Our customers run take-out robots on injection moulding machines and need to lift small hollow parts, such as caps and tube ends, by the inside.
We want a small air-driven gripper that holds a part from within its bore and keeps it centred.

1. It must enter a round bore of 14 mm, reach at least 16 mm deep, and hold any bore from 14 to 28 mm. Parts may be at 60 °C and must not be marked.
2. Payload is 0.1 kg at 0.6 MPa. The robot accelerates at 3 g on top of gravity, and we want a safety factor of 2.
3. The held part must sit within 0.5 mm of the gripper's centre line.
4. There is one air line per gripper, a 6 x 4 mm hose with filtered air at 0.3 to 0.7 MPa. The gripper must open and close over that whole range.
5. With the air off it must let go and shrink back to its entry size by itself. Dropping a part when air fails is acceptable, because the area is guarded.
6. Each stroke should take less than 0.1 s. We expect 2 million cycles in a clean, dry hall.
7. It mounts in an existing plate, up to 8 mm thick, with a 10.5 mm hole meant for an M10 x 1 thread.
8. Grippers stand close together. At every moment each must stay within 35 x 20 mm in plan and 110 mm in length, and weigh no more than 80 g.
9. Customers must be able to add their own 4 mm round magnetic cylinder switch to tell open from closed. There is no other electric supply.
10. We will make 1,000 a year at no more than 60 euros each. We are a small precision machining shop with no grinding or honing machine. All moulds and dies together may cost 4,000 euros.

# The design

**What the hold demands**

The payload needs 0.1 kg × 9.81 × (1 + 3) × 2 = 7.8 N of friction. I assume a friction of 0.5 between rubber and plastic, so the two pads must press with about 7.8 N each. The hard case is the largest bore, where the fingers have the least leverage. The other hard case is 0.7 MPa in a small bore, which loads the metal most.

**Getting 7 mm of tip travel from a narrow body**

From 14 to 28 mm each tip moves 7 mm. Parallel jaws driven directly need two pistons about 7 mm long, two 7 mm strokes and a stop between them. That is 29 mm of cylinder before any jaw guide, and good guides want grinding. Swinging fingers multiply the stroke instead. With pivots 43 mm above the tips and a swing of 14° each, a piston stroke of 2.6 mm opens the pads from 11.9 to 31.1 mm.

A single piston along the shank is the obvious drive. Shared between two fingers through a 1:1 wedge, it would need a bore of 12 × √2 = 17 mm to match two 12 mm pistons. In a 20 mm depth that leaves 1.5 mm of wall and no room for a switch groove. I lay the cylinder across the body and let air drive two 12 mm pistons apart. Each gives 113 mm² × 0.6 MPa = 68 N.

Pistons that move outward push the finger tails outward, which would close ordinary fingers. Driving the pistons inward would need two end caps, their seals and an air drilling to each end. Crossing the fingers below the body costs a relief in each and some holding torque, but no extra pieces, so I cross them.

**Torque at full opening**

Fully open, the lowest rib is 37 mm below the pivot and 22.8 mm to its side. The part's weight pulls a crossed finger shut, so each finger needs 7.85 × 37 + 3.93 × 22.8 = 380 N mm. The piston acts on a 10 mm lever and gives 676 N mm. The return spring takes 31 N × 6.2 mm = 192 and the seal about 20. That leaves 464 N mm before friction at the tail and pivot. I estimate that friction at 75 N mm, so the margin is thin.

**Fingers that cross and stay equal**

The fingers are 42CrMo4. At 0.7 MPa a piston pushes with 79 N, 6.5 mm above the end of the neck's root radius. The neck is 1.8 × 6 mm, so the stress is 79 × 6.5 / 3.24 = 160 MPa. In aluminium that would leave little margin over 2 million cycles; tempered alloy steel has plenty, as it endures about ±450 MPa in bending against ±80 MPa here, even if the root radius and the nickel halve that. Just above the pads the section is 3 × 3.85 mm and sees 19 N × 17.2 mm / 5.8 mm³ = 56 MPa.

Each finger is 6 mm thick at the root, 3.85 mm at the crossing and 8 mm at the tip. A gap of 0.3 mm separates the two where they pass.

To centre the part, an arm on each finger reaches the middle. A 2.5 mm dowel pressed into the front arm runs in a 2.54 mm slot in the rear arm. Toothed segments would do the same job with more cutting. The slot's play allows 0.04 / 7.25 × 41 = 0.23 mm between the tips' travels, or about 0.1 mm at the part's centre. Pivot play adds to that.

A metal injection mould for the fingers would use up more than the tooling money. I mill them from one shared outline and change only the link hole.

**Closing without air**

One compression spring lies between the fingers, 5.9 mm below the pivots. At 3.4 N/mm and 22 mm free length, it gives 21 N at 15.9 mm closed and 31 N at 12.9 mm open. Through the tails it returns each piston with 11 N closed and 19 N open, against a seal drag of about 5 N after a rest.

The spring's seats turn with the fingers, so a bare spring would bow. A stainless rod telescopes in a brass sleeve inside it. Both have ball ends that rock in conical cups in the fingers.

Closed, the pistons rest on a collar in the bore and the tips stay 0.2 mm apart. Open, each finger's relief wall meets the other finger's curve.

**One body for air, pivots and mounting**

Body and shank are one piece of 6061-T6, turned and milled from square bar and then anodised. This saves a joint, a seal and a thread. The bore is fine-bored, since we cannot hone.

The body is 22 mm wide and 17 mm deep. The 1 mm web between the bore and the finger slot spans 6.15 mm and sees about 13 MPa at 0.7 MPa. The wall to the switch groove is 0.86 mm, with a hoop stress near 5 MPa.

The 18 mm thread takes an 8 mm plate and two 4 mm nuts, with 2 mm to spare.

**Pistons, air and switch**

The pistons are turned brass, which runs well on the anodised bore and does not shield the 6 × 2 mm magnet in each crown. The seal groove takes a bought 9 × 12 mm lip seal. Open, the groove's back edge is still 0.7 mm short of the ramp that leads to the tail slot.

Air comes through the hose barb and a pressed-in brass restrictor with a 0.5 mm hole. The chamber is about 0.8 cm³ when open, and the hole passes roughly 0.2 litres of free air a second at 0.6 MPa. Filling therefore takes a few hundredths of a second. The air leaves the same way through a 3/2 valve on the robot. There is no cable. The user's switch slides into a 4.1 mm groove beside a scale of 25 ticks.

**Soft contact**

Ribbed NBR pads are compression moulded in a small two-part mould, which has yet to be quoted against the 4,000 euro limit. Two pegs key each pad and adhesive holds its back. A worn pad is cut off and replaced.

**Bought parts**

Pivots and link are hardened dowels, because we cannot grind pins. Seals, magnets, nuts, washer and barb are also bought.

**Putting it together**

1. Press in the restrictor. Glue the magnets into the pistons, fit the seals, grease them and push one piston into each end of the bore.
2. Slide the spring and sleeve onto the rod and stand its ball in the front finger's cup. Lay the rear finger on about 25° open, close the tips to load the spring, and press in the link dowel.
3. Bond the pads. Push the pair up into the slot and press in both pivot pins.
4. Fit nuts, washer and barb, then test for leaks, opening and return.

The pressed pins stop at shoulders with 1.9 mm holes behind them, so a drift can remove them for service.

**Check against the brief**

- Entry and range: met. The closed pads measure 12.6 mm across their corners, are 19 mm long and open to 31.1 mm, against 14, 16 and 28 mm.
- Marking at 60 °C: to be tested.
- Payload: to be tested. The estimate is 8 N of hold against 7.8 N needed at 0.6 MPa. If the friction proves lower than 0.5, the pads need a grippier rubber or the pistons a larger bore. At 0.3 MPa, fully open, the same rule allows only about 25 g.
- Centring within 0.5 mm: to be tested; the link's play alone gives about 0.1 mm. Pivot play and the fingers' sideways tilt must first be added to it.
- Opening and closing from 0.3 to 0.7 MPa: to be tested. At 0.3 MPa a piston gives 34 N against 19 N of spring and 5 N of seal.
- Release without air: to be tested, on the return forces above. The part drops if air fails.
- Stroke under 0.1 s and 2 million cycles: to be tested. The spring, at about 920 MPa when open, and the steel-on-steel opening stop are the parts to watch. The spring needs a wire whose fatigue chart allows 620 to 920 MPa; the stop's impact and the time to empty the chamber are still to be worked out.
- Hose and plate: met, with a barb for 6 x 4 hose and an M10 x 1 shank.
- Envelope: met, at 31.1 × 17 mm in plan and 96 mm long, within 35 × 20 × 110 mm. The tails swing 2.7 mm out of each side of the body, within that width.
- Mass: met on estimate, at 63 to 68 g of the 80 g allowed.
- Switch: the groove fits. Telling open from closed is to be tested.
- Cost: not costed; parts, machining and assembly have to be priced against 60 euros a gripper before release. The one-piece body, shared finger outline, bought dowels and single small mould serve it. So do the cylinder's open ends, which have no caps or wipers and rely on a clean hall.

design.py (build123d, millimetres) builds the pieces and their assembly, and ends with product, the parts list, where each made piece names the folder of its shop programs. Its other words: bodies: what moves as one, the first standing still; joins: how the copies of a body hold; joints: a tree, each at 0 in the pose drawn; flexible: thin and springy; stops: copies that meet at the end of a range; loops: pins that close a linkage; couples: gears, screws, belts and cables; followers: pushed along until they touch; springs: their two ends; order: each copy with the way it comes from, and how far; show: about six seconds of the product at work; stands: false if it is held, hung or bolted down; mounted: what a wall, door or bench holds; along: threaded on before the wire is fixed; part_of: the larger machine; yearly: how many are made in a year; spec: the ratings, loads, sizes and flows of such a product; turn: leaves its place by turning; drives: what moves each axis; tools: tool points with their payload.

FILE: design.py
"""Pneumatic linked internal gripper, normally closed, with sensor groove and 18 mm mounting thread.

Air drives two pistons apart in a cross bore. They push the tails of two crossed fingers outward, which spreads
the padded tips. A pin and slot link the fingers, and a guided spring between them closes the tips when the air is let out.
Bores, seals, noses, pins and spring guide are assembled with pneumatic grease.
Heights are measured from the line through the two pivots.
"""
from math import asin, cos, degrees, pi, radians, sin, sqrt, tan

from build123d import *


# Mechanism
pivot_x = 7.25                      # each pivot from the centre line
finger_l = 43                       # pivot line to the tips
swing = 14                          # degrees a finger
pivot_d, pivot_l = 2.5, 16          # ISO 8734 hardened dowel
link_d, link_l = 2.5, 5             # ISO 8734 hardened dowel
press, play = 0.02, 0.03            # a dowel's hole is reamed so much under or over
pin_lead, knockout_d = 0.25, 1.9    # a pressed dowel's hole has a lead-in, and ends at a shoulder round a hole for a drift
dowel_lead, dowel_angle = 0.4, 15   # ISO 8734 ends
bore_d, bore_z = 12, 10.3           # cross cylinder, H8
working_bar, highest_bar = 6, 7     # air pressure; grip and payload are rated at the first
grip_newtons = 21                   # both pads together at their lowest ribs, fully open, net of spring and friction
pad_newtons = 23                    # one pad, nearly closed, at the highest pressure

# Body
body_w, body_top, body_bottom, corner_r = 22, 22, -10, 5
body_t = 17
edge = 0.3                          # chamfer round both faces, and lead-in of the fingers' holes
mouth_d, lead_in_angle = 12.7, 30   # cone that takes the seal's lip into the bore
ramp_d, ramp_depth = 10, 0.4        # scallop over each tail slot, ending in a cone that lifts the lip onto the web
collar_d, collar_w = 10, 1          # ring in the middle of the bore, on which both pistons stop
slot_w, slot_lead = 6.15, 0.5       # finger slot, with room for both coats, and its lead-in
slot_roof, web_w = 3.3, 16.2        # web under the cylinder, between the two tail slots
groove_z, groove_mouth = 16.5, 3.4  # C-slot for a 4 mm round cylinder switch
groove_d, groove_sunk = 4.1, 2.1    # its round part
tick_count, tick_pitch, tick_short, tick_long, tick_group = 25, 0.85, 1.8, 2.6, 5
tick_depth = 0.15
shank_d, shank_pitch, shank_l, thread_l, shank_chamfer = 10, 1, 19.5, 18, 0.6   # ISO 261 M10 x 1
port_d, port_pitch, port_l = 5, 0.8, 7                  # ISO 261 M5 air port
port_drill, port_depth = 4.2, 10
seat_d, seat_l, passage_d = 3, 3.5, 2.6                 # restrictor seat and air passage

# Fingers: x runs from the pivot toward the centre line
root_t, tip_t = 6, 8
lap_gap = 0.3                       # between the fingers where they cross and lap
tip_w, tip_gap, tip_l, tip_r = 3, 0.2, 19, 2
knee_r, knee_z = 14, -23.7          # upper curve, tangent to the tip
belly_r, belly_x, belly_z = 17, -4.6, -7.2              # lower curve and its outermost point
flank_angle = 7
step_z, step_angle = -11.1, 12      # the root rises to the tip's thickness below this line
relief_angle = 17.5                                     # wall of the crossing's relief, which is the opening stop
relief_corner_x, relief_corner_angle = 3, 55
inside_r = 2.2
tail_x, tail_w, tail_top, tail_r, neck_w = -3.65, 2.7, 13, 1, 1.8             # tail
nose_r, nose_z = 4, 11.5                                # its crowned face, which the piston pushes
shoulder_z = 2.8                                        # pushed in, the neck's root seats under the web within 0.15 of pivot height
arm_r, arm_angle = 2.1, 6                               # link arm; its pin crosses the pivot line near half swing
eye_r = 2.6                                             # pivot to the arm's underside, which passes just over the spring's end
lap_clear, link_floor = 0.6, 0.6                        # room at its end, and its shoulder under the pin
link_slot_w, link_slot_run = 2.54, 0.3
shin_x = 2                                              # from here the upper curve runs straight on under the cheek
throat_x, throat_z, armpit_x = -2.5, -8.7, -1.8         # inner face of the leg
cup_x, cup_z, cup_d = -3.7, -5.9, 4                     # 90 degree cone in which the spring guide rocks
peg_hole_d, peg_pitch = 3.5, 11                         # holes that key the pad

# Pads
pad_t, pad_nose_t, pad_heel_t = 2.85, 0.9, 1.8
rib_count, rib_pitch, rib_r = 10, 1.7, 1
crown_r, pad_base = 8, 0.6                              # crowned to suit a round bore
peg_d, peg_l, peg_lead = 3.4, 2.6, 0.6

# Pistons and their parts
piston_d, piston_chamfer = 11.92, 0.2                   # 0.055 of play in the anodised bore, which the skirt never leaves
pusher_d, pusher_h = 5.4, 0.7
gland_d, gland_z, gland_w = 9, 1.1, 2.5                 # JIS B 2406 P9 groove
seal_l, seal_heel, seal_flare = 2.1, 0.8, 0.2           # only the two thin lips touch; greased, they drag about 2 N, and 5 N after a rest
seal_clear, lip_t = 0.15, 0.35
magnet_d, magnet_l, magnet_hole_d, magnet_hole_l = 6, 2, 6.1, 3.5   # NdFeB N35 disc, magnetised along its axis

# Return spring: 21 N closed and 31 N open, 620 to 920 MPa; it pushes each piston home with 11 N closed and 19 N open
spring_d, spring_wire, spring_coils, spring_free = 5.6, 0.8, 11, 22

# Spring guide: a rod in a sleeve, each with a ball end, so that the spring stays straight as the fingers turn
ball_r, ball_neck = 1.2, 0.6
plate_d, plate_t, plate_chamfer = 5.2, 0.7, 0.4
guide_d, guide_chamfer = 3.8, 0.3
spigot_l, rod_d, rod_l = 1.5, 2, 12.4
sleeve_l, sleeve_bore = 10.5, 2.1

# Restrictor
orifice_d, flange_d, flange_t, plug_d, plug_l, plug_chamfer = 0.5, 3.8, 1, 3.03, 2.5, 0.3

# Bought fittings
nut_af, nut_t, nut_face_d = 14, 4, 13.4
nut_places = [(28.5, 5), (33.3, 22)]                    # height, turn
washer_d, washer_t, washer_squeeze = 8.5, 0.8, 0.12
barb_af, barb_hex_t, barb_turn = 7, 2.8, 22
barb_neck_d, barb_ridge_d, barb_tip_d = 4.5, 5.4, 4     # for 6 x 4 hose
barb_neck_l, barb_ridge_l, barb_tip_l, barb_land = 1.8, 2.8, 3.4, 0.5
barb_thread_l, barb_bore = 6, 2.5

# Sizes that follow
shank_top = body_top + shank_l
port_floor = shank_top - port_depth
groove_y = -body_t / 2 + groove_sunk
tick_top = groove_z - groove_mouth / 2
ticks = [(k * tick_pitch, tick_short if k % tick_group else tick_long) for k in range(-(tick_count // 2), tick_count // 2 + 1)]
tip_in = pivot_x + tip_gap / 2
tip_out = tip_in + tip_w
tip_top = tip_l - finger_l
pad_z = tip_top - tip_l / 2
peg_zs = [pad_z - peg_pitch / 2, pad_z + peg_pitch / 2]
last_rib = (rib_count - 1) * rib_pitch / 2
link_z = -pivot_x * tan(radians(arm_angle))
lap_x = pivot_x - arm_r - lap_clear
link_y = link_floor - root_t / 2    # the pressed end of the link pin
pivot_y = pin_lead - body_t / 2     # the front end of the pivot pins
knee = Vector(tip_out - knee_r, knee_z)
other_knee = (Vector(2 * pivot_x, 0) + Vector(-knee.X, knee.Y).rotate(Axis.Z, -swing)).rotate(Axis.Z, -swing)
relief_z = other_knee.Y - other_knee.X * tan(radians(relief_angle)) + knee_r / cos(radians(relief_angle))   # each wall meets the other finger's curve at full swing
nose_x = tail_x + tail_w - nose_r
piston_l = pivot_x - tail_x - tail_w - collar_w / 2
stroke = nose_z * sin(radians(swing)) + nose_x * (1 - cos(radians(swing)))
lead_in = (mouth_d - bore_d) / 2 / tan(radians(lead_in_angle))
ramp_z = bore_z - bore_d / 2 - ramp_depth + ramp_d / 2
ramp_l = ramp_d / 2 / tan(radians(lead_in_angle))
barb_z = shank_top + washer_t - washer_squeeze
ball_x = pivot_x - cup_x - ball_r * sqrt(2)             # each ball end from the centre line
plate_top = ball_neck + plate_t
spring_l = 2 * (ball_x - plate_top)

UP = (Align.CENTER, Align.CENTER, Align.MIN)
DOWN = (Align.CENTER, Align.CENTER, Align.MAX)


def body_outline():
    with BuildSketch(Plane.XZ) as outline:
        with Locations((0, body_bottom)):
            Rectangle(body_w, body_top - body_bottom, align=(Align.CENTER, Align.MIN))
        fillet(outline.vertices().group_by(Axis.Y)[0], corner_r)
    return outline.sketch


def make_body():
    """Cylinder, cheeks and shank in one piece. Origin: midway between the pivots."""
    outline = body_outline()
    with BuildPart() as body:
        extrude(outline, body_t / 2, both=True)
        faces = body.faces().sort_by(Axis.Y)
        chamfer(faces[0].edges() + faces[-1].edges(), edge)

        # Shank
        with Locations((0, 0, body_top)):
            Cylinder(shank_d / 2, shank_l, align=UP)
        chamfer(body.edges().sort_by(Axis.Z)[-1], shank_chamfer)

        # Cross bore with a lead-in at each end and a collar in the middle
        with BuildSketch(Plane.XY.offset(bore_z)):
            Polygon((0, 0), (body_w / 2, 0), (body_w / 2, mouth_d / 2), (body_w / 2 - lead_in, bore_d / 2),
                    (collar_w / 2, bore_d / 2), (collar_w / 2, collar_d / 2), (0, collar_d / 2), align=None)
            mirror(about=Plane.YZ)
        revolve(axis=Axis((0, 0, bore_z), (1, 0, 0)), mode=Mode.SUBTRACT)

        # Ramps that take the seals over the tail slots
        with Locations(*[Plane((side * web_w / 2, 0, ramp_z), z_dir=(-side, 0, 0)) for side in (1, -1)]):
            Cylinder(ramp_d / 2, body_w - web_w, align=DOWN, mode=Mode.SUBTRACT)
            Cone(ramp_d / 2, 0, ramp_l, align=UP, mode=Mode.SUBTRACT)

        # Finger slot, and a slot up each side into the bore for the tails
        with BuildSketch(Plane.XZ):
            with Locations((0, bore_z)):
                Rectangle(body_w, bore_z - body_bottom, align=(Align.CENTER, Align.MAX))
            with Locations((0, slot_roof)):
                Rectangle(web_w, bore_z, align=(Align.CENTER, Align.MIN), mode=Mode.SUBTRACT)
        extrude(amount=slot_w / 2, both=True, mode=Mode.SUBTRACT)

        # Lead-in round both cheeks
        with BuildLine() as rim:
            FilletPolyline((-body_w / 2, 0, bore_z), (-body_w / 2, 0, body_bottom), (body_w / 2, 0, body_bottom), (body_w / 2, 0, bore_z), radius=corner_r)
        with BuildSketch(Plane((-body_w / 2, 0, bore_z))):
            Trapezoid(slot_w + 4 * slot_lead, 2 * slot_lead, 45, rotation=-90)
        sweep(path=rim.line, mode=Mode.SUBTRACT)

        # Pivot holes: the pins go in from the front, down to a shoulder in the back cheek
        with Locations(Plane.XZ.offset(body_t / 2)), GridLocations(2 * pivot_x, 0, 2, 1):
            CounterBoreHole(knockout_d / 2, (pivot_d - press) / 2, pin_lead + pivot_l, body_t)
            CounterSinkHole(knockout_d / 2, pivot_d / 2 + pin_lead, body_t, 90)

        # Sensor groove
        with BuildSketch(Plane.YZ):
            with Locations((groove_y, groove_z)):
                Circle(groove_d / 2)
                Rectangle(groove_sunk, groove_mouth, align=(Align.MAX, Align.CENTER))
        extrude(amount=body_w / 2, both=True, mode=Mode.SUBTRACT)

        # Scale for setting the switch
        for length in (tick_short, tick_long):
            with BuildSketch(Plane.XY.offset(tick_top)):
                with Locations(*[(x, -body_t / 2) for x, tick in ticks if tick == length]):
                    RegularPolygon(tick_depth, 4)
            extrude(amount=-length, mode=Mode.SUBTRACT)

        # Air port, restrictor seat and passage to the middle of the bore
        with Locations((0, 0, shank_top)):
            for d, depth in ((port_d, port_l), (port_drill, port_depth), (seat_d, port_depth + seat_l), (passage_d, shank_top - bore_z)):
                Cylinder(d / 2, depth, align=DOWN, mode=Mode.SUBTRACT)
        with Locations((0, 0, port_floor)):
            Cone(0, seat_d / 2 + pin_lead, seat_d / 2 + pin_lead, align=DOWN, mode=Mode.SUBTRACT)
    return body.part


def finger_outline():
    """Tip, crossing, link arm and tail, about the pivot."""
    belly = Vector(belly_x + belly_r, belly_z)
    shin = Vector(shin_x, knee.Y + sqrt(knee_r**2 - (shin_x - knee.X)**2))
    throat = Vector(throat_x, throat_z)
    crotch = Vector(tip_in, belly.Y - sqrt(belly_r**2 - (belly.X - tip_in)**2))
    flank = belly + Vector(-belly_r, 0).rotate(Axis.Z, -flank_angle)
    back = Vector(tail_x, flank.Y + (tail_x - flank.X) / tan(radians(flank_angle)))
    neck_x = tail_x + neck_w
    link = Vector(pivot_x, link_z)
    under_angle = arm_angle - degrees(asin((eye_r - arm_r) / link.length))     # the underside is tangent to the pivot's eye and to the arm's end
    across = Vector(0, arm_r).rotate(Axis.Z, -under_angle)
    armpit = Vector(armpit_x, -eye_r / cos(radians(under_angle)) - armpit_x * tan(radians(under_angle)))
    wrist = link + Vector(0, arm_r).rotate(Axis.Z, -swing)      # from here the arm's back lies level, clear of the web, at full swing
    elbow = Vector(wrist.X - (shoulder_z - wrist.Y) / tan(radians(swing)), shoulder_z)
    shoulder = Vector(neck_x, shoulder_z)
    chin = Vector(neck_x, nose_z - sqrt(nose_r**2 - (neck_x - nose_x)**2))
    brow = Vector(nose_x + sqrt(nose_r**2 - (tail_top - nose_z)**2), tail_top)
    nape = Vector(tail_x, tail_top)
    with BuildSketch(Plane.XZ) as outline:
        with BuildLine():
            Polyline(crotch, (tip_in, -finger_l), (tip_out, -finger_l), (tip_out, knee_z))
            RadiusArc((tip_out, knee_z), shin, -knee_r)
            Polyline(shin, throat, armpit, link - across)
            ThreePointArc(link - across, link + across.rotate(Axis.Z, -90), wrist)
            Polyline(wrist, elbow, shoulder, chin)
            RadiusArc(chin, brow, -nose_r)
            Polyline(brow, nape, back, flank)
            RadiusArc(flank, crotch, -belly_r)
        make_face()
        fillet([outline.vertices().sort_by_distance(corner)[0] for corner in (crotch, throat, armpit, shoulder, chin)], inside_r)
        fillet([outline.vertices().sort_by_distance(corner)[0] for corner in (brow, nape)], tail_r)
    return outline.sketch


def step_line(x):
    return x, step_z - x * tan(radians(step_angle))


def relief_line(x):
    return x, relief_z + x * tan(radians(relief_angle))


def finger_blank():
    """What both fingers share. The raised side faces -y, the relieved side +y."""
    left, right, top = belly_x - 1, tip_out + 1, tail_top + 1
    corner = Vector(relief_line(relief_corner_x))
    corner_end = corner + Vector(arm_r, 0).rotate(Axis.Z, relief_corner_angle)
    outline = finger_outline()
    with BuildPart() as finger:
        extrude(outline, tip_t / 2, both=True)

        # The root is thinned from both sides to run in the body's slot
        with BuildSketch(Plane.XZ.offset(root_t / 2)):
            Polygon(step_line(left), step_line(right), (right, top), (left, top), align=None)
        extrude(amount=tip_t, mode=Mode.SUBTRACT)
        with BuildSketch(Plane.XZ.offset(-root_t / 2)):
            Polygon((left, knee_z), (right, knee_z), (right, top), (left, top), align=None)
        extrude(amount=-tip_t, mode=Mode.SUBTRACT)

        # Relief for the crossing, and the lap of the link arm
        with BuildSketch(Plane.XZ.offset(lap_gap / 2)) as relief:
            Polygon(relief_line(left), (left, pad_z), (tip_in, pad_z), (tip_in, tip_top), (right, tip_top), (right, corner_end.Y), corner_end, corner, align=None)
            fillet(relief.vertices().sort_by_distance((tip_in, tip_top))[0], tip_r)
            with Locations((lap_x, link_z)):
                Rectangle(right - lap_x, 3 * arm_r, align=(Align.MIN, Align.CENTER))
        extrude(amount=-tip_t, mode=Mode.SUBTRACT)

        # Pivot bore
        with Locations(*[Plane((0, side * root_t / 2, 0), z_dir=(0, side, 0)) for side in (1, -1)]):
            CounterSinkHole((pivot_d + play) / 2, pivot_d / 2 + edge, root_t / 2, 90)

        # Cup for the spring guide
        with Locations(Plane((cup_x, 0, cup_z), z_dir=(1, 0, 0))):
            Cone(0, cup_d / 2, cup_d / 2, align=UP, mode=Mode.SUBTRACT)

        # Holes for the pad's pegs
        with Locations(*[Plane((tip_out, 0, z), z_dir=(1, 0, 0)) for z in peg_zs]):
            CounterSinkHole(peg_hole_d / 2, peg_hole_d / 2 + edge, tip_w, 90)
    return finger.part


def make_front_finger():
    """Carries the link pin, which is pressed down to a shoulder."""
    blank = finger_blank()
    with BuildPart() as finger:
        add(blank)
        with Locations(Plane((pivot_x, -lap_gap / 2, link_z), z_dir=(0, 1, 0))):
            CounterBoreHole(knockout_d / 2, (link_d - press) / 2, -lap_gap / 2 - link_y, root_t)
            CounterSinkHole(knockout_d / 2, link_d / 2 + pin_lead, root_t, 90)
    return finger.part


def link_slot():
    with BuildSketch(Plane.XZ) as slot:
        with Locations((pivot_x, link_z)):
            SlotCenterToCenter(link_slot_run, link_slot_w, rotation=-arm_angle)
    return slot.sketch


def make_rear_finger():
    """Has the slot for the link pin, which comes in from its outer face."""
    blank, slot = finger_blank(), link_slot()
    with BuildPart() as finger:
        add(blank)
        extrude(slot, root_t, mode=Mode.SUBTRACT)
        chamfer(finger.edges(Select.LAST).group_by(Axis.Y)[0], pin_lead)
    return finger.part


def make_pad():
    """Ribbed pad. Origin: the middle of the face that is bonded to the tip; the ribs face +x."""
    rib_x, end = pad_t - rib_r, tip_l / 2
    shoulder_x = rib_x + rib_r / 2
    with BuildPart() as pad:
        with BuildSketch(Plane.XZ):
            Polygon((0, -end), (pad_nose_t, -end), (shoulder_x, -last_rib - rib_r * 0.8), (shoulder_x, last_rib + rib_r), (pad_heel_t, end), (0, end), align=None)
            with Locations((rib_x, 0)), GridLocations(0, rib_pitch, 1, rib_count):
                Circle(rib_r)
        revolve(axis=Axis((pad_t - crown_r, 0, 0), (0, 0, 1)))
        Box(2 * pad_t, tip_t, tip_l, align=(Align.MIN, Align.CENTER, Align.CENTER), mode=Mode.INTERSECT)
        Box(pad_base, tip_t, tip_l, align=(Align.MIN, Align.CENTER, Align.CENTER))

        # Two pegs locate it and carry the load along the tip
        with Locations(*[Plane((0, 0, z - pad_z), z_dir=(-1, 0, 0)) for z in peg_zs]):
            Cylinder(peg_d / 2, peg_l, align=UP)
        chamfer(pad.edges().group_by(Axis.X)[0], peg_lead)
    return pad.part


def make_piston():
    """The crown at z = 0 rests on the bore's collar; the pusher on its back bears on the finger's tail."""
    with BuildPart() as piston:
        Cylinder(piston_d / 2, piston_l - pusher_h, align=UP)
        chamfer(piston.edges().filter_by(GeomType.CIRCLE), piston_chamfer)
        with Locations((0, 0, piston_l)):
            Cylinder(pusher_d / 2, pusher_h, align=DOWN)
        chamfer(piston.edges().sort_by(Axis.Z)[-1], piston_chamfer)
        with BuildSketch(Plane.XY.offset(gland_z)):
            Circle(bore_d / 2)
            Circle(gland_d / 2, mode=Mode.SUBTRACT)
        extrude(amount=gland_w, mode=Mode.SUBTRACT)
        Cylinder(magnet_hole_d / 2, magnet_hole_l, align=UP, mode=Mode.SUBTRACT)
    return piston.part


def make_restrictor():
    """Flanged plug that meters the air. Origin: under the flange."""
    with BuildPart() as restrictor:
        Cylinder(plug_d / 2, plug_l, align=DOWN)
        chamfer(restrictor.edges().sort_by(Axis.Z)[0], plug_chamfer)
        Cylinder(flange_d / 2, flange_t, align=UP)
        Hole(orifice_d / 2)
    return restrictor.part


def make_return_spring():
    with BuildPart() as spring:
        Cylinder(spring_d / 2, spring_l, align=UP)
        Hole(spring_d / 2 - spring_wire)
    return spring.part


def guide_end(length):
    """Ball end about the origin, spring plate, and a spigot of that length inside the spring."""
    with BuildPart() as end:
        with Locations((0, 0, plate_top)):
            Cylinder(ball_r, plate_top, align=DOWN)
            Cylinder(plate_d / 2, plate_t, align=DOWN)
            Cylinder(guide_d / 2, length, align=UP)
        chamfer(end.edges().sort_by(Axis.Z)[-1], guide_chamfer)
        chamfer(end.edges().filter_by(GeomType.CIRCLE).group_by(SortBy.RADIUS)[-1].sort_by(Axis.Z)[0], plate_chamfer)
        Sphere(ball_r, arc_size2=0, align=DOWN)
    return end.part


def make_guide_rod():
    end = guide_end(spigot_l)
    with BuildPart() as rod:
        add(end)
        with Locations((0, 0, plate_top)):
            Cylinder(rod_d / 2, rod_l, align=UP)
        chamfer(rod.edges().sort_by(Axis.Z)[-1], guide_chamfer)
    return rod.part


def make_guide_sleeve():
    end = guide_end(sleeve_l)
    with BuildPart() as sleeve:
        add(end)
        with Locations((0, 0, plate_top + sleeve_l)):
            CounterSinkHole(sleeve_bore / 2, sleeve_bore / 2 + guide_chamfer, sleeve_l, 90)
    return sleeve.part


def make_piston_seal():
    """Its heel stands on z = 0; the lips, drawn as they are when free, point to the air at -z."""
    inner, outer = gland_d / 2, bore_d / 2
    with BuildPart() as seal:
        with BuildSketch(Plane.XZ):
            Polygon((inner + seal_clear, 0), (inner + seal_clear, -seal_heel), (inner - seal_flare, -seal_l), (inner - seal_flare + lip_t, -seal_l),
                    ((inner + outer) / 2, -seal_heel),
                    (outer + seal_flare - lip_t, -seal_l), (outer + seal_flare, -seal_l), (outer - seal_clear, -seal_heel), (outer - seal_clear, 0), align=None)
        revolve(axis=Axis.Z)
    return seal.part


def make_magnet():
    with BuildPart() as magnet:
        Cylinder(magnet_d / 2, magnet_l, align=UP)
        chamfer(magnet.edges().filter_by(GeomType.CIRCLE), magnet_l / 10)
    return magnet.part


def dowel(d, length):
    end_r = d / 2 - dowel_lead * tan(radians(dowel_angle))
    with BuildPart() as pin:
        with BuildSketch(Plane.XZ):
            Polygon((0, 0), (end_r, 0), (d / 2, dowel_lead), (d / 2, length - dowel_lead), (end_r, length), (0, length), align=None)
        revolve(axis=Axis.Z)
    return pin.part


def make_pivot_pin():
    return dowel(pivot_d, pivot_l)


def make_link_pin():
    return dowel(link_d, link_l)


def chamfered_hexagon(af, height, face_d):
    """A hexagon on z = 0 with both faces turned off at 30 degrees."""
    drop = (af - face_d / 2) * tan(radians(30))
    with BuildPart() as hexagon:
        with BuildSketch():
            RegularPolygon(af / 2, 6, major_radius=False)
        extrude(amount=height)
        with BuildSketch(Plane.XZ):
            Polygon((face_d / 2, 0), (af, 0), (af, drop), align=None)
        revolve(axis=Axis.Z, mode=Mode.SUBTRACT)
        with BuildSketch(Plane.XZ):
            Polygon((face_d / 2, height), (af, height - drop), (af, height), align=None)
        revolve(axis=Axis.Z, mode=Mode.SUBTRACT)
    return hexagon.part


def make_locknut():
    hexagon = chamfered_hexagon(nut_af, nut_t, nut_face_d)
    with BuildPart() as nut:
        add(hexagon)
        Hole(shank_d / 2)
    return nut.part


def make_sealing_washer():
    with BuildPart() as washer:
        Cylinder(washer_d / 2, washer_t, align=UP)
        Hole(port_d / 2 + 0.05)
    return washer.part


def make_hose_barb():
    """Origin: the face that bears on the washer."""
    hexagon = chamfered_hexagon(barb_af, barb_hex_t, barb_af - 0.1)
    with BuildPart() as barb:
        add(hexagon)
        Cylinder(port_d / 2, barb_thread_l, align=DOWN)
        with Locations((0, 0, barb_hex_t)):
            Cylinder(barb_neck_d / 2, barb_neck_l, align=UP)
            for z, length, end_d in ((barb_neck_l, barb_ridge_l, barb_neck_d), (barb_neck_l + barb_ridge_l, barb_tip_l, barb_tip_d)):
                with Locations((0, 0, z + barb_land)):
                    Cylinder(barb_ridge_d / 2, barb_land, align=DOWN)
                    Cone(barb_ridge_d / 2, end_d / 2, length - barb_land, align=UP)
        Hole(barb_bore / 2)
    return barb.part


if __name__ == "__main__":
    datum = Pos(0, 0, finger_l)
    sides = [datum, datum * Rot(0, 0, 180)]             # left, right
    pivots = [side * Pos(-pivot_x, 0, 0) for side in sides]
    bores = [side * Pos(-collar_w / 2, 0, bore_z) * Rot(0, -90, 0) for side in sides]
    cups = [side * Pos(-ball_x, 0, cup_z) * Rot(0, 90, 0) for side in sides]
    pad, piston, seal, magnet, pivot_pin, locknut = make_pad(), make_piston(), make_piston_seal(), make_magnet(), make_pivot_pin(), make_locknut()
    assembly = Compound(children=[
        datum * make_body(),  # Body-1
        pivots[0] * make_front_finger(),  # Front finger-1
        pivots[1] * make_rear_finger(),  # Rear finger-1
        *[pivot * Pos(tip_out, 0, pad_z) * pad for pivot in pivots],  # Pad
        *[datum * Pos(x, pivot_y, 0) * Rot(-90, 0, 0) * pivot_pin for x in (-pivot_x, pivot_x)],  # Pivot pin
        datum * Pos(0, link_y, link_z) * Rot(-90, 0, 0) * make_link_pin(),  # Link pin-1
        cups[0] * make_guide_rod(),  # Guide rod-1
        cups[1] * make_guide_sleeve(),  # Guide sleeve-1
        cups[0] * Pos(0, 0, plate_top) * make_return_spring(),  # Return spring-1
        *[bore * piston for bore in bores],  # Piston
        *[bore * Pos(0, 0, gland_z + gland_w) * seal for bore in bores],  # Piston seal
        *[bore * Pos(0, 0, magnet_hole_l - magnet_l) * magnet for bore in bores],  # Magnet
        datum * Pos(0, 0, port_floor) * make_restrictor(),  # Restrictor-1
        *[datum * Pos(0, 0, z) * Rot(0, 0, turn) * locknut for z, turn in nut_places],  # Locknut
        datum * Pos(0, 0, shank_top - washer_squeeze / 2) * make_sealing_washer(),  # Sealing washer-1
        datum * Pos(0, 0, barb_z) * Rot(0, 0, barb_turn) * make_hose_barb(),  # Hose barb-1
    ])

barb_top = finger_l + barb_z + barb_hex_t + barb_neck_l + barb_ridge_l + barb_tip_l
pad_x = tip_out - pivot_x + pad_t
open_lever = -Vector(tip_out + pad_t - rib_r, pad_z - last_rib).rotate(Axis.Z, swing).Y     # of the lowest rib, fully open
spring_z = finger_l + cup_z
spring_travel = 2 * (ball_x - pivot_x + Vector(pivot_x - ball_x, cup_z).rotate(Axis.Z, swing).X)
newtons_a_bar = pi * bore_d**2 / 4 / 10     # on one piston

product = {
    "name": "Pneumatic linked internal gripper",
    "yearly": 1000,
    "pieces": {
        "Body": {"folder": "body", "material": "aluminium 6061-T6", "finish": "#a09d98 anodised aluminium",
                 "threads": [{"male": True, "d": shank_d, "pitch": shank_pitch, "from": [0, 0, shank_top], "to": [0, 0, shank_top - thread_l]},
                             {"male": False, "d": port_d, "pitch": port_pitch, "from": [0, 0, shank_top], "to": [0, 0, shank_top - port_l]}]},
        "Front finger": {"folder": "front_finger", "material": "alloy steel 42CrMo4", "finish": "#a3a19b matt nickel"},
        "Rear finger": {"folder": "rear_finger", "material": "alloy steel 42CrMo4", "finish": "#a3a19b matt nickel"},
        "Pad": {"folder": "pad", "material": "rubber NBR", "finish": "#0250fa rubber"},
        "Piston": {"folder": "piston", "material": "brass C360", "finish": "brass"},
        "Restrictor": {"folder": "restrictor", "material": "brass C360", "finish": "brass"},
        "Guide rod": {"folder": "guide_rod", "material": "stainless steel 303", "finish": "stainless steel"},
        "Guide sleeve": {"folder": "guide_sleeve", "material": "brass C360", "finish": "brass"},
        "Return spring": {"folder": "return_spring", "material": "spring steel", "finish": "steel", "flexible": True},
        "Pivot pin": {"bought": f"hardened and ground dowel pin ISO 8734 {pivot_d} m6 x {pivot_l}", "material": "bearing steel 100Cr6", "finish": "steel"},
        "Link pin": {"bought": f"hardened and ground dowel pin ISO 8734 {link_d} m6 x {link_l}", "material": "bearing steel 100Cr6", "finish": "steel"},
        "Piston seal": {"bought": f"pneumatic mini Y lip seal {gland_d} x {bore_d} x {seal_l}, NBR 70, greased", "material": "rubber NBR", "finish": "black rubber", "grams": 0.09},
        "Magnet": {"bought": f"MAGNET {magnet_d}x{magnet_l}"},
        "Locknut": {"bought": "thin hexagon cylinder mounting nut M10x1, 14 across flats x 4", "material": "steel", "finish": "nickel", "grams": 2.8,
                    "threads": [{"male": False, "d": shank_d, "pitch": shank_pitch, "from": [0, 0, 0], "to": [0, 0, nut_t]}]},
        "Sealing washer": {"bought": "rubber sealing washer M5, 8.5 x 0.8", "material": "rubber NBR", "finish": "#e0604c rubber", "grams": 0.04},
        "Hose barb": {"bought": "barb fitting M5 for 6 x 4 hose, nickel-plated brass", "material": "brass", "finish": "nickel", "grams": 2.1,
                      "threads": [{"male": True, "d": port_d, "pitch": port_pitch, "from": [0, 0, 0], "to": [0, 0, -barb_thread_l]}]},
    },
    "bodies": {
        "body": ["Body-1"],
        "left piston": ["Piston-1", "Piston seal-1", "Magnet-1"],
        "right piston": ["Piston-2", "Piston seal-2", "Magnet-2"],
        "front finger": ["Front finger-1", "Pad-1", "Link pin-1"],
        "rear finger": ["Rear finger-1", "Pad-2"],
        "guide rod": ["Guide rod-1"],
        "guide sleeve": ["Guide sleeve-1"],
    },
    "joins": [
        ["Pivot pin-1", "Body-1", "press"], ["Pivot pin-2", "Body-1", "press"], ["Restrictor-1", "Body-1", "press"],
        ["Link pin-1", "Front finger-1", "press"],
        # Each pad is bonded over its whole back and both pegs with instant adhesive for rubber; a worn one is cut off
        ["Pad-1", "Front finger-1", "glue"], ["Pad-2", "Rear finger-1", "glue"],
        # Each magnet is glued with its north face toward the crown, so the pistons are alike and like poles face each other
        ["Magnet-1", "Piston-1", "glue"], ["Magnet-2", "Piston-2", "glue"],
    ],
    "joints": [
        {"name": "left piston", "type": "slide", "on": "body", "moves": "left piston", "at": [-piston_l / 2, 0, finger_l + bore_z], "axis": [-1, 0, 0], "range": [0, stroke]},
        {"name": "front finger", "type": "hinge", "on": "body", "moves": "front finger", "at": [-pivot_x, 0, finger_l], "axis": [0, -1, 0], "range": [0, swing]},
        {"name": "rear finger", "type": "hinge", "on": "body", "moves": "rear finger", "at": [pivot_x, 0, finger_l], "axis": [0, 1, 0], "range": [0, swing]},
        {"name": "right piston", "type": "slide", "on": "body", "moves": "right piston", "at": [piston_l / 2, 0, finger_l + bore_z], "axis": [1, 0, 0], "range": [0, stroke]},
        {"name": "guide rod", "type": "hinge", "on": "front finger", "moves": "guide rod", "at": [-ball_x, 0, spring_z], "axis": [0, 1, 0]},
        {"name": "guide sleeve", "type": "slide", "on": "guide rod", "moves": "guide sleeve", "at": [0, 0, spring_z], "axis": [-1, 0, 0], "range": [0, spring_travel]},
    ],
    "loops": [{"between": ["rear finger", "front finger"], "type": "slot", "at": [0, 0, finger_l + link_z], "axis": [0, 1, 0],
               "along": [cos(radians(arm_angle)), 0, sin(radians(arm_angle))]}],
    "couples": [
        # There are no gears: the link pin in its slot turns the fingers one to one within a tenth of a degree
        {"follows": "rear finger", "drive": "front finger", "ratio": 1, "between": ["Rear finger-1", "Link pin-1"]},
        # The sleeve's ball in the other finger's cup keeps the guide level, so it turns back as far as its finger turns
        {"follows": "guide rod", "drive": "front finger", "ratio": 1, "between": ["Guide sleeve-1", "Rear finger-1"]},
    ],
    "followers": [
        {"joint": "front finger", "between": ["Front finger-1", "Piston-1"], "toward": -1},
        {"joint": "right piston", "between": ["Piston-2", "Rear finger-1"], "toward": 1},
        {"joint": "guide sleeve", "between": ["Guide sleeve-1", "Rear finger-1"], "toward": -1},
    ],
    "stops": [
        # Where the tolerances take up the gap between the tips, the tips meet just before the pistons are home
        {"joint": "left piston", "at": 0, "between": ["Piston-1", "Body-1"]},
        {"joint": "right piston", "at": 0, "between": ["Piston-2", "Body-1"]},
        {"joint": "left piston", "at": stroke, "between": ["Piston-1", "Front finger-1"]},
        {"joint": "front finger", "at": swing, "between": ["Front finger-1", "Rear finger-1"]},
        {"joint": "rear finger", "at": swing, "between": ["Rear finger-1", "Front finger-1"]},
    ],
    "springs": [{"copy": "Return spring-1", "from": ["guide rod", [-spring_l / 2, 0, spring_z]], "to": ["guide sleeve", [spring_l / 2, 0, spring_z]]}],
    # Supply: one air line, 3 to 7 bar, from a 3/2 valve on the robot, through barb, restrictor and shank to the room
    # between the pistons. There are no electrics; the magnets serve a switch that the user may slide into the groove.
    # The drive is both pistons, pushing outward only; the rating is one piston's, the speed about that of the spring's closing stroke
    "drives": [{"joint": "left piston", "by": ["Body-1", "Piston-1"], "rated": int(working_bar * newtons_a_bar), "peak": int(highest_bar * newtons_a_bar), "speed": 150}],
    # Fully open and at a friction of 0.5, the pads hold 8 N at 6 bar and 1.9 N at 3 bar; the payload is rated at 6 bar.
    # The part hangs on both pads; its whole weight is put on one
    "tools": [{"on": "Pad-1", "at": [pad_x, 0, finger_l + pad_z], "payload_kg": 0.1}],
    "order": [
        {"put": ["Body-1"]},
        {"put": ["Restrictor-1"], "from": [0, 0, 1], "travel": 15},
        {"group": "left piston", "steps": [{"put": ["Piston-1"]}, {"put": ["Magnet-1"], "from": [1, 0, 0], "travel": 5}, {"put": ["Piston seal-1"], "from": [1, 0, 0], "travel": 6}]},
        {"put": ["@left piston"], "from": [-1, 0, 0], "travel": 15},
        {"group": "right piston", "steps": [{"put": ["Piston-2"]}, {"put": ["Magnet-2"], "from": [-1, 0, 0], "travel": 5}, {"put": ["Piston seal-2"], "from": [-1, 0, 0], "travel": 6}]},
        {"put": ["@right piston"], "from": [1, 0, 0], "travel": 15},
        {"group": "spring", "steps": [
            {"put": ["Guide rod-1"]},
            {"put": ["Return spring-1"], "from": [1, 0, 0], "travel": 14},
            {"put": ["Guide sleeve-1"], "from": [1, 0, 0], "travel": 12}]},
        {"group": "fingers", "steps": [
            {"put": ["Front finger-1"]},
            {"put": ["@spring"], "path": [[2, 0, 0], [0, 10, 0]]},
            # The rear finger is laid on 25 degrees open, like a scissor blade, with the spring free. Closing the tips
            # loads the spring along its guide, and the link pin locks the pair. The last degrees are listed
            {"put": ["Rear finger-1"], "turn": {"at": [0, 0, tip_l], "axis": [0, 1, 0], "angle": 4}, "from": [0, 1, 0], "travel": 12},
            {"put": ["Link pin-1"], "from": [0, 1, 0], "travel": 10},
            {"put": ["Pad-1"], "from": [1, 0, 0], "travel": 12},
            {"put": ["Pad-2"], "from": [-1, 0, 0], "travel": 12}]},
        {"put": ["@fingers"], "from": [0, 0, -1], "travel": 25},
        {"put": ["Pivot pin-1", "Pivot pin-2"], "from": [0, -1, 0], "travel": 18},
        {"put": ["Locknut-1"], "from": [0, 0, 1], "travel": 16},
        {"put": ["Locknut-2"], "from": [0, 0, 1], "travel": 12},
        {"put": ["Sealing washer-1"], "from": [0, 0, 1], "travel": 5},
        {"put": ["Hose barb-1"], "from": [0, 0, 1], "travel": 8},
    ],
    "show": [
        {"move": {"left piston": stroke}, "seconds": 1.2}, {"move": {"left piston": stroke}, "seconds": 0.8}, {"move": {"left piston": 0}, "seconds": 1.2},
        {"move": {"left piston": stroke}, "seconds": 0.7}, {"move": {"left piston": 0}, "seconds": 0.7},
        {"move": {"left piston": stroke}, "seconds": 0.7}, {"move": {"left piston": 0}, "seconds": 0.7},
    ],
    "stands": False,
    # The two nuts clamp the user's bracket between them, and lock each other through it; it is taken as holding the body
    "mounted": ["Body-1"],
    "part_of": "end-of-arm tool of a take-out robot",
    "spec": {
        "grams": 63,
        "size": [23.6, None, 96],
        "mates": [["Body-1", "M10x1"], ["Body-1", "M5"]],
        "flows": [{"of": "air", "bar": working_bar, "in": [0, 0, barb_top - 0.5], "out": [0, 0, finger_l + bore_z], "bore": orifice_d}],
        # The forces of both pistons and the torques of both fingers are added up on the left pair of joints
        "work": [{"drive": "left piston", "by": "fluid", "out": "front finger", "travel": swing,
                  "newtons": round(grip_newtons * open_lever), "rated": int(2 * working_bar * newtons_a_bar)}],
        "loads": [{"in": "Body-1", "bar": highest_bar},
                  {"on": "Pad-1", "newtons": pad_newtons, "way": [-1, 0, 0], "at": [pad_x, 0, finger_l + pad_z]},
                  {"on": "Pad-2", "newtons": pad_newtons, "way": [1, 0, 0], "at": [-pad_x, 0, finger_l + pad_z]}],
    },
}
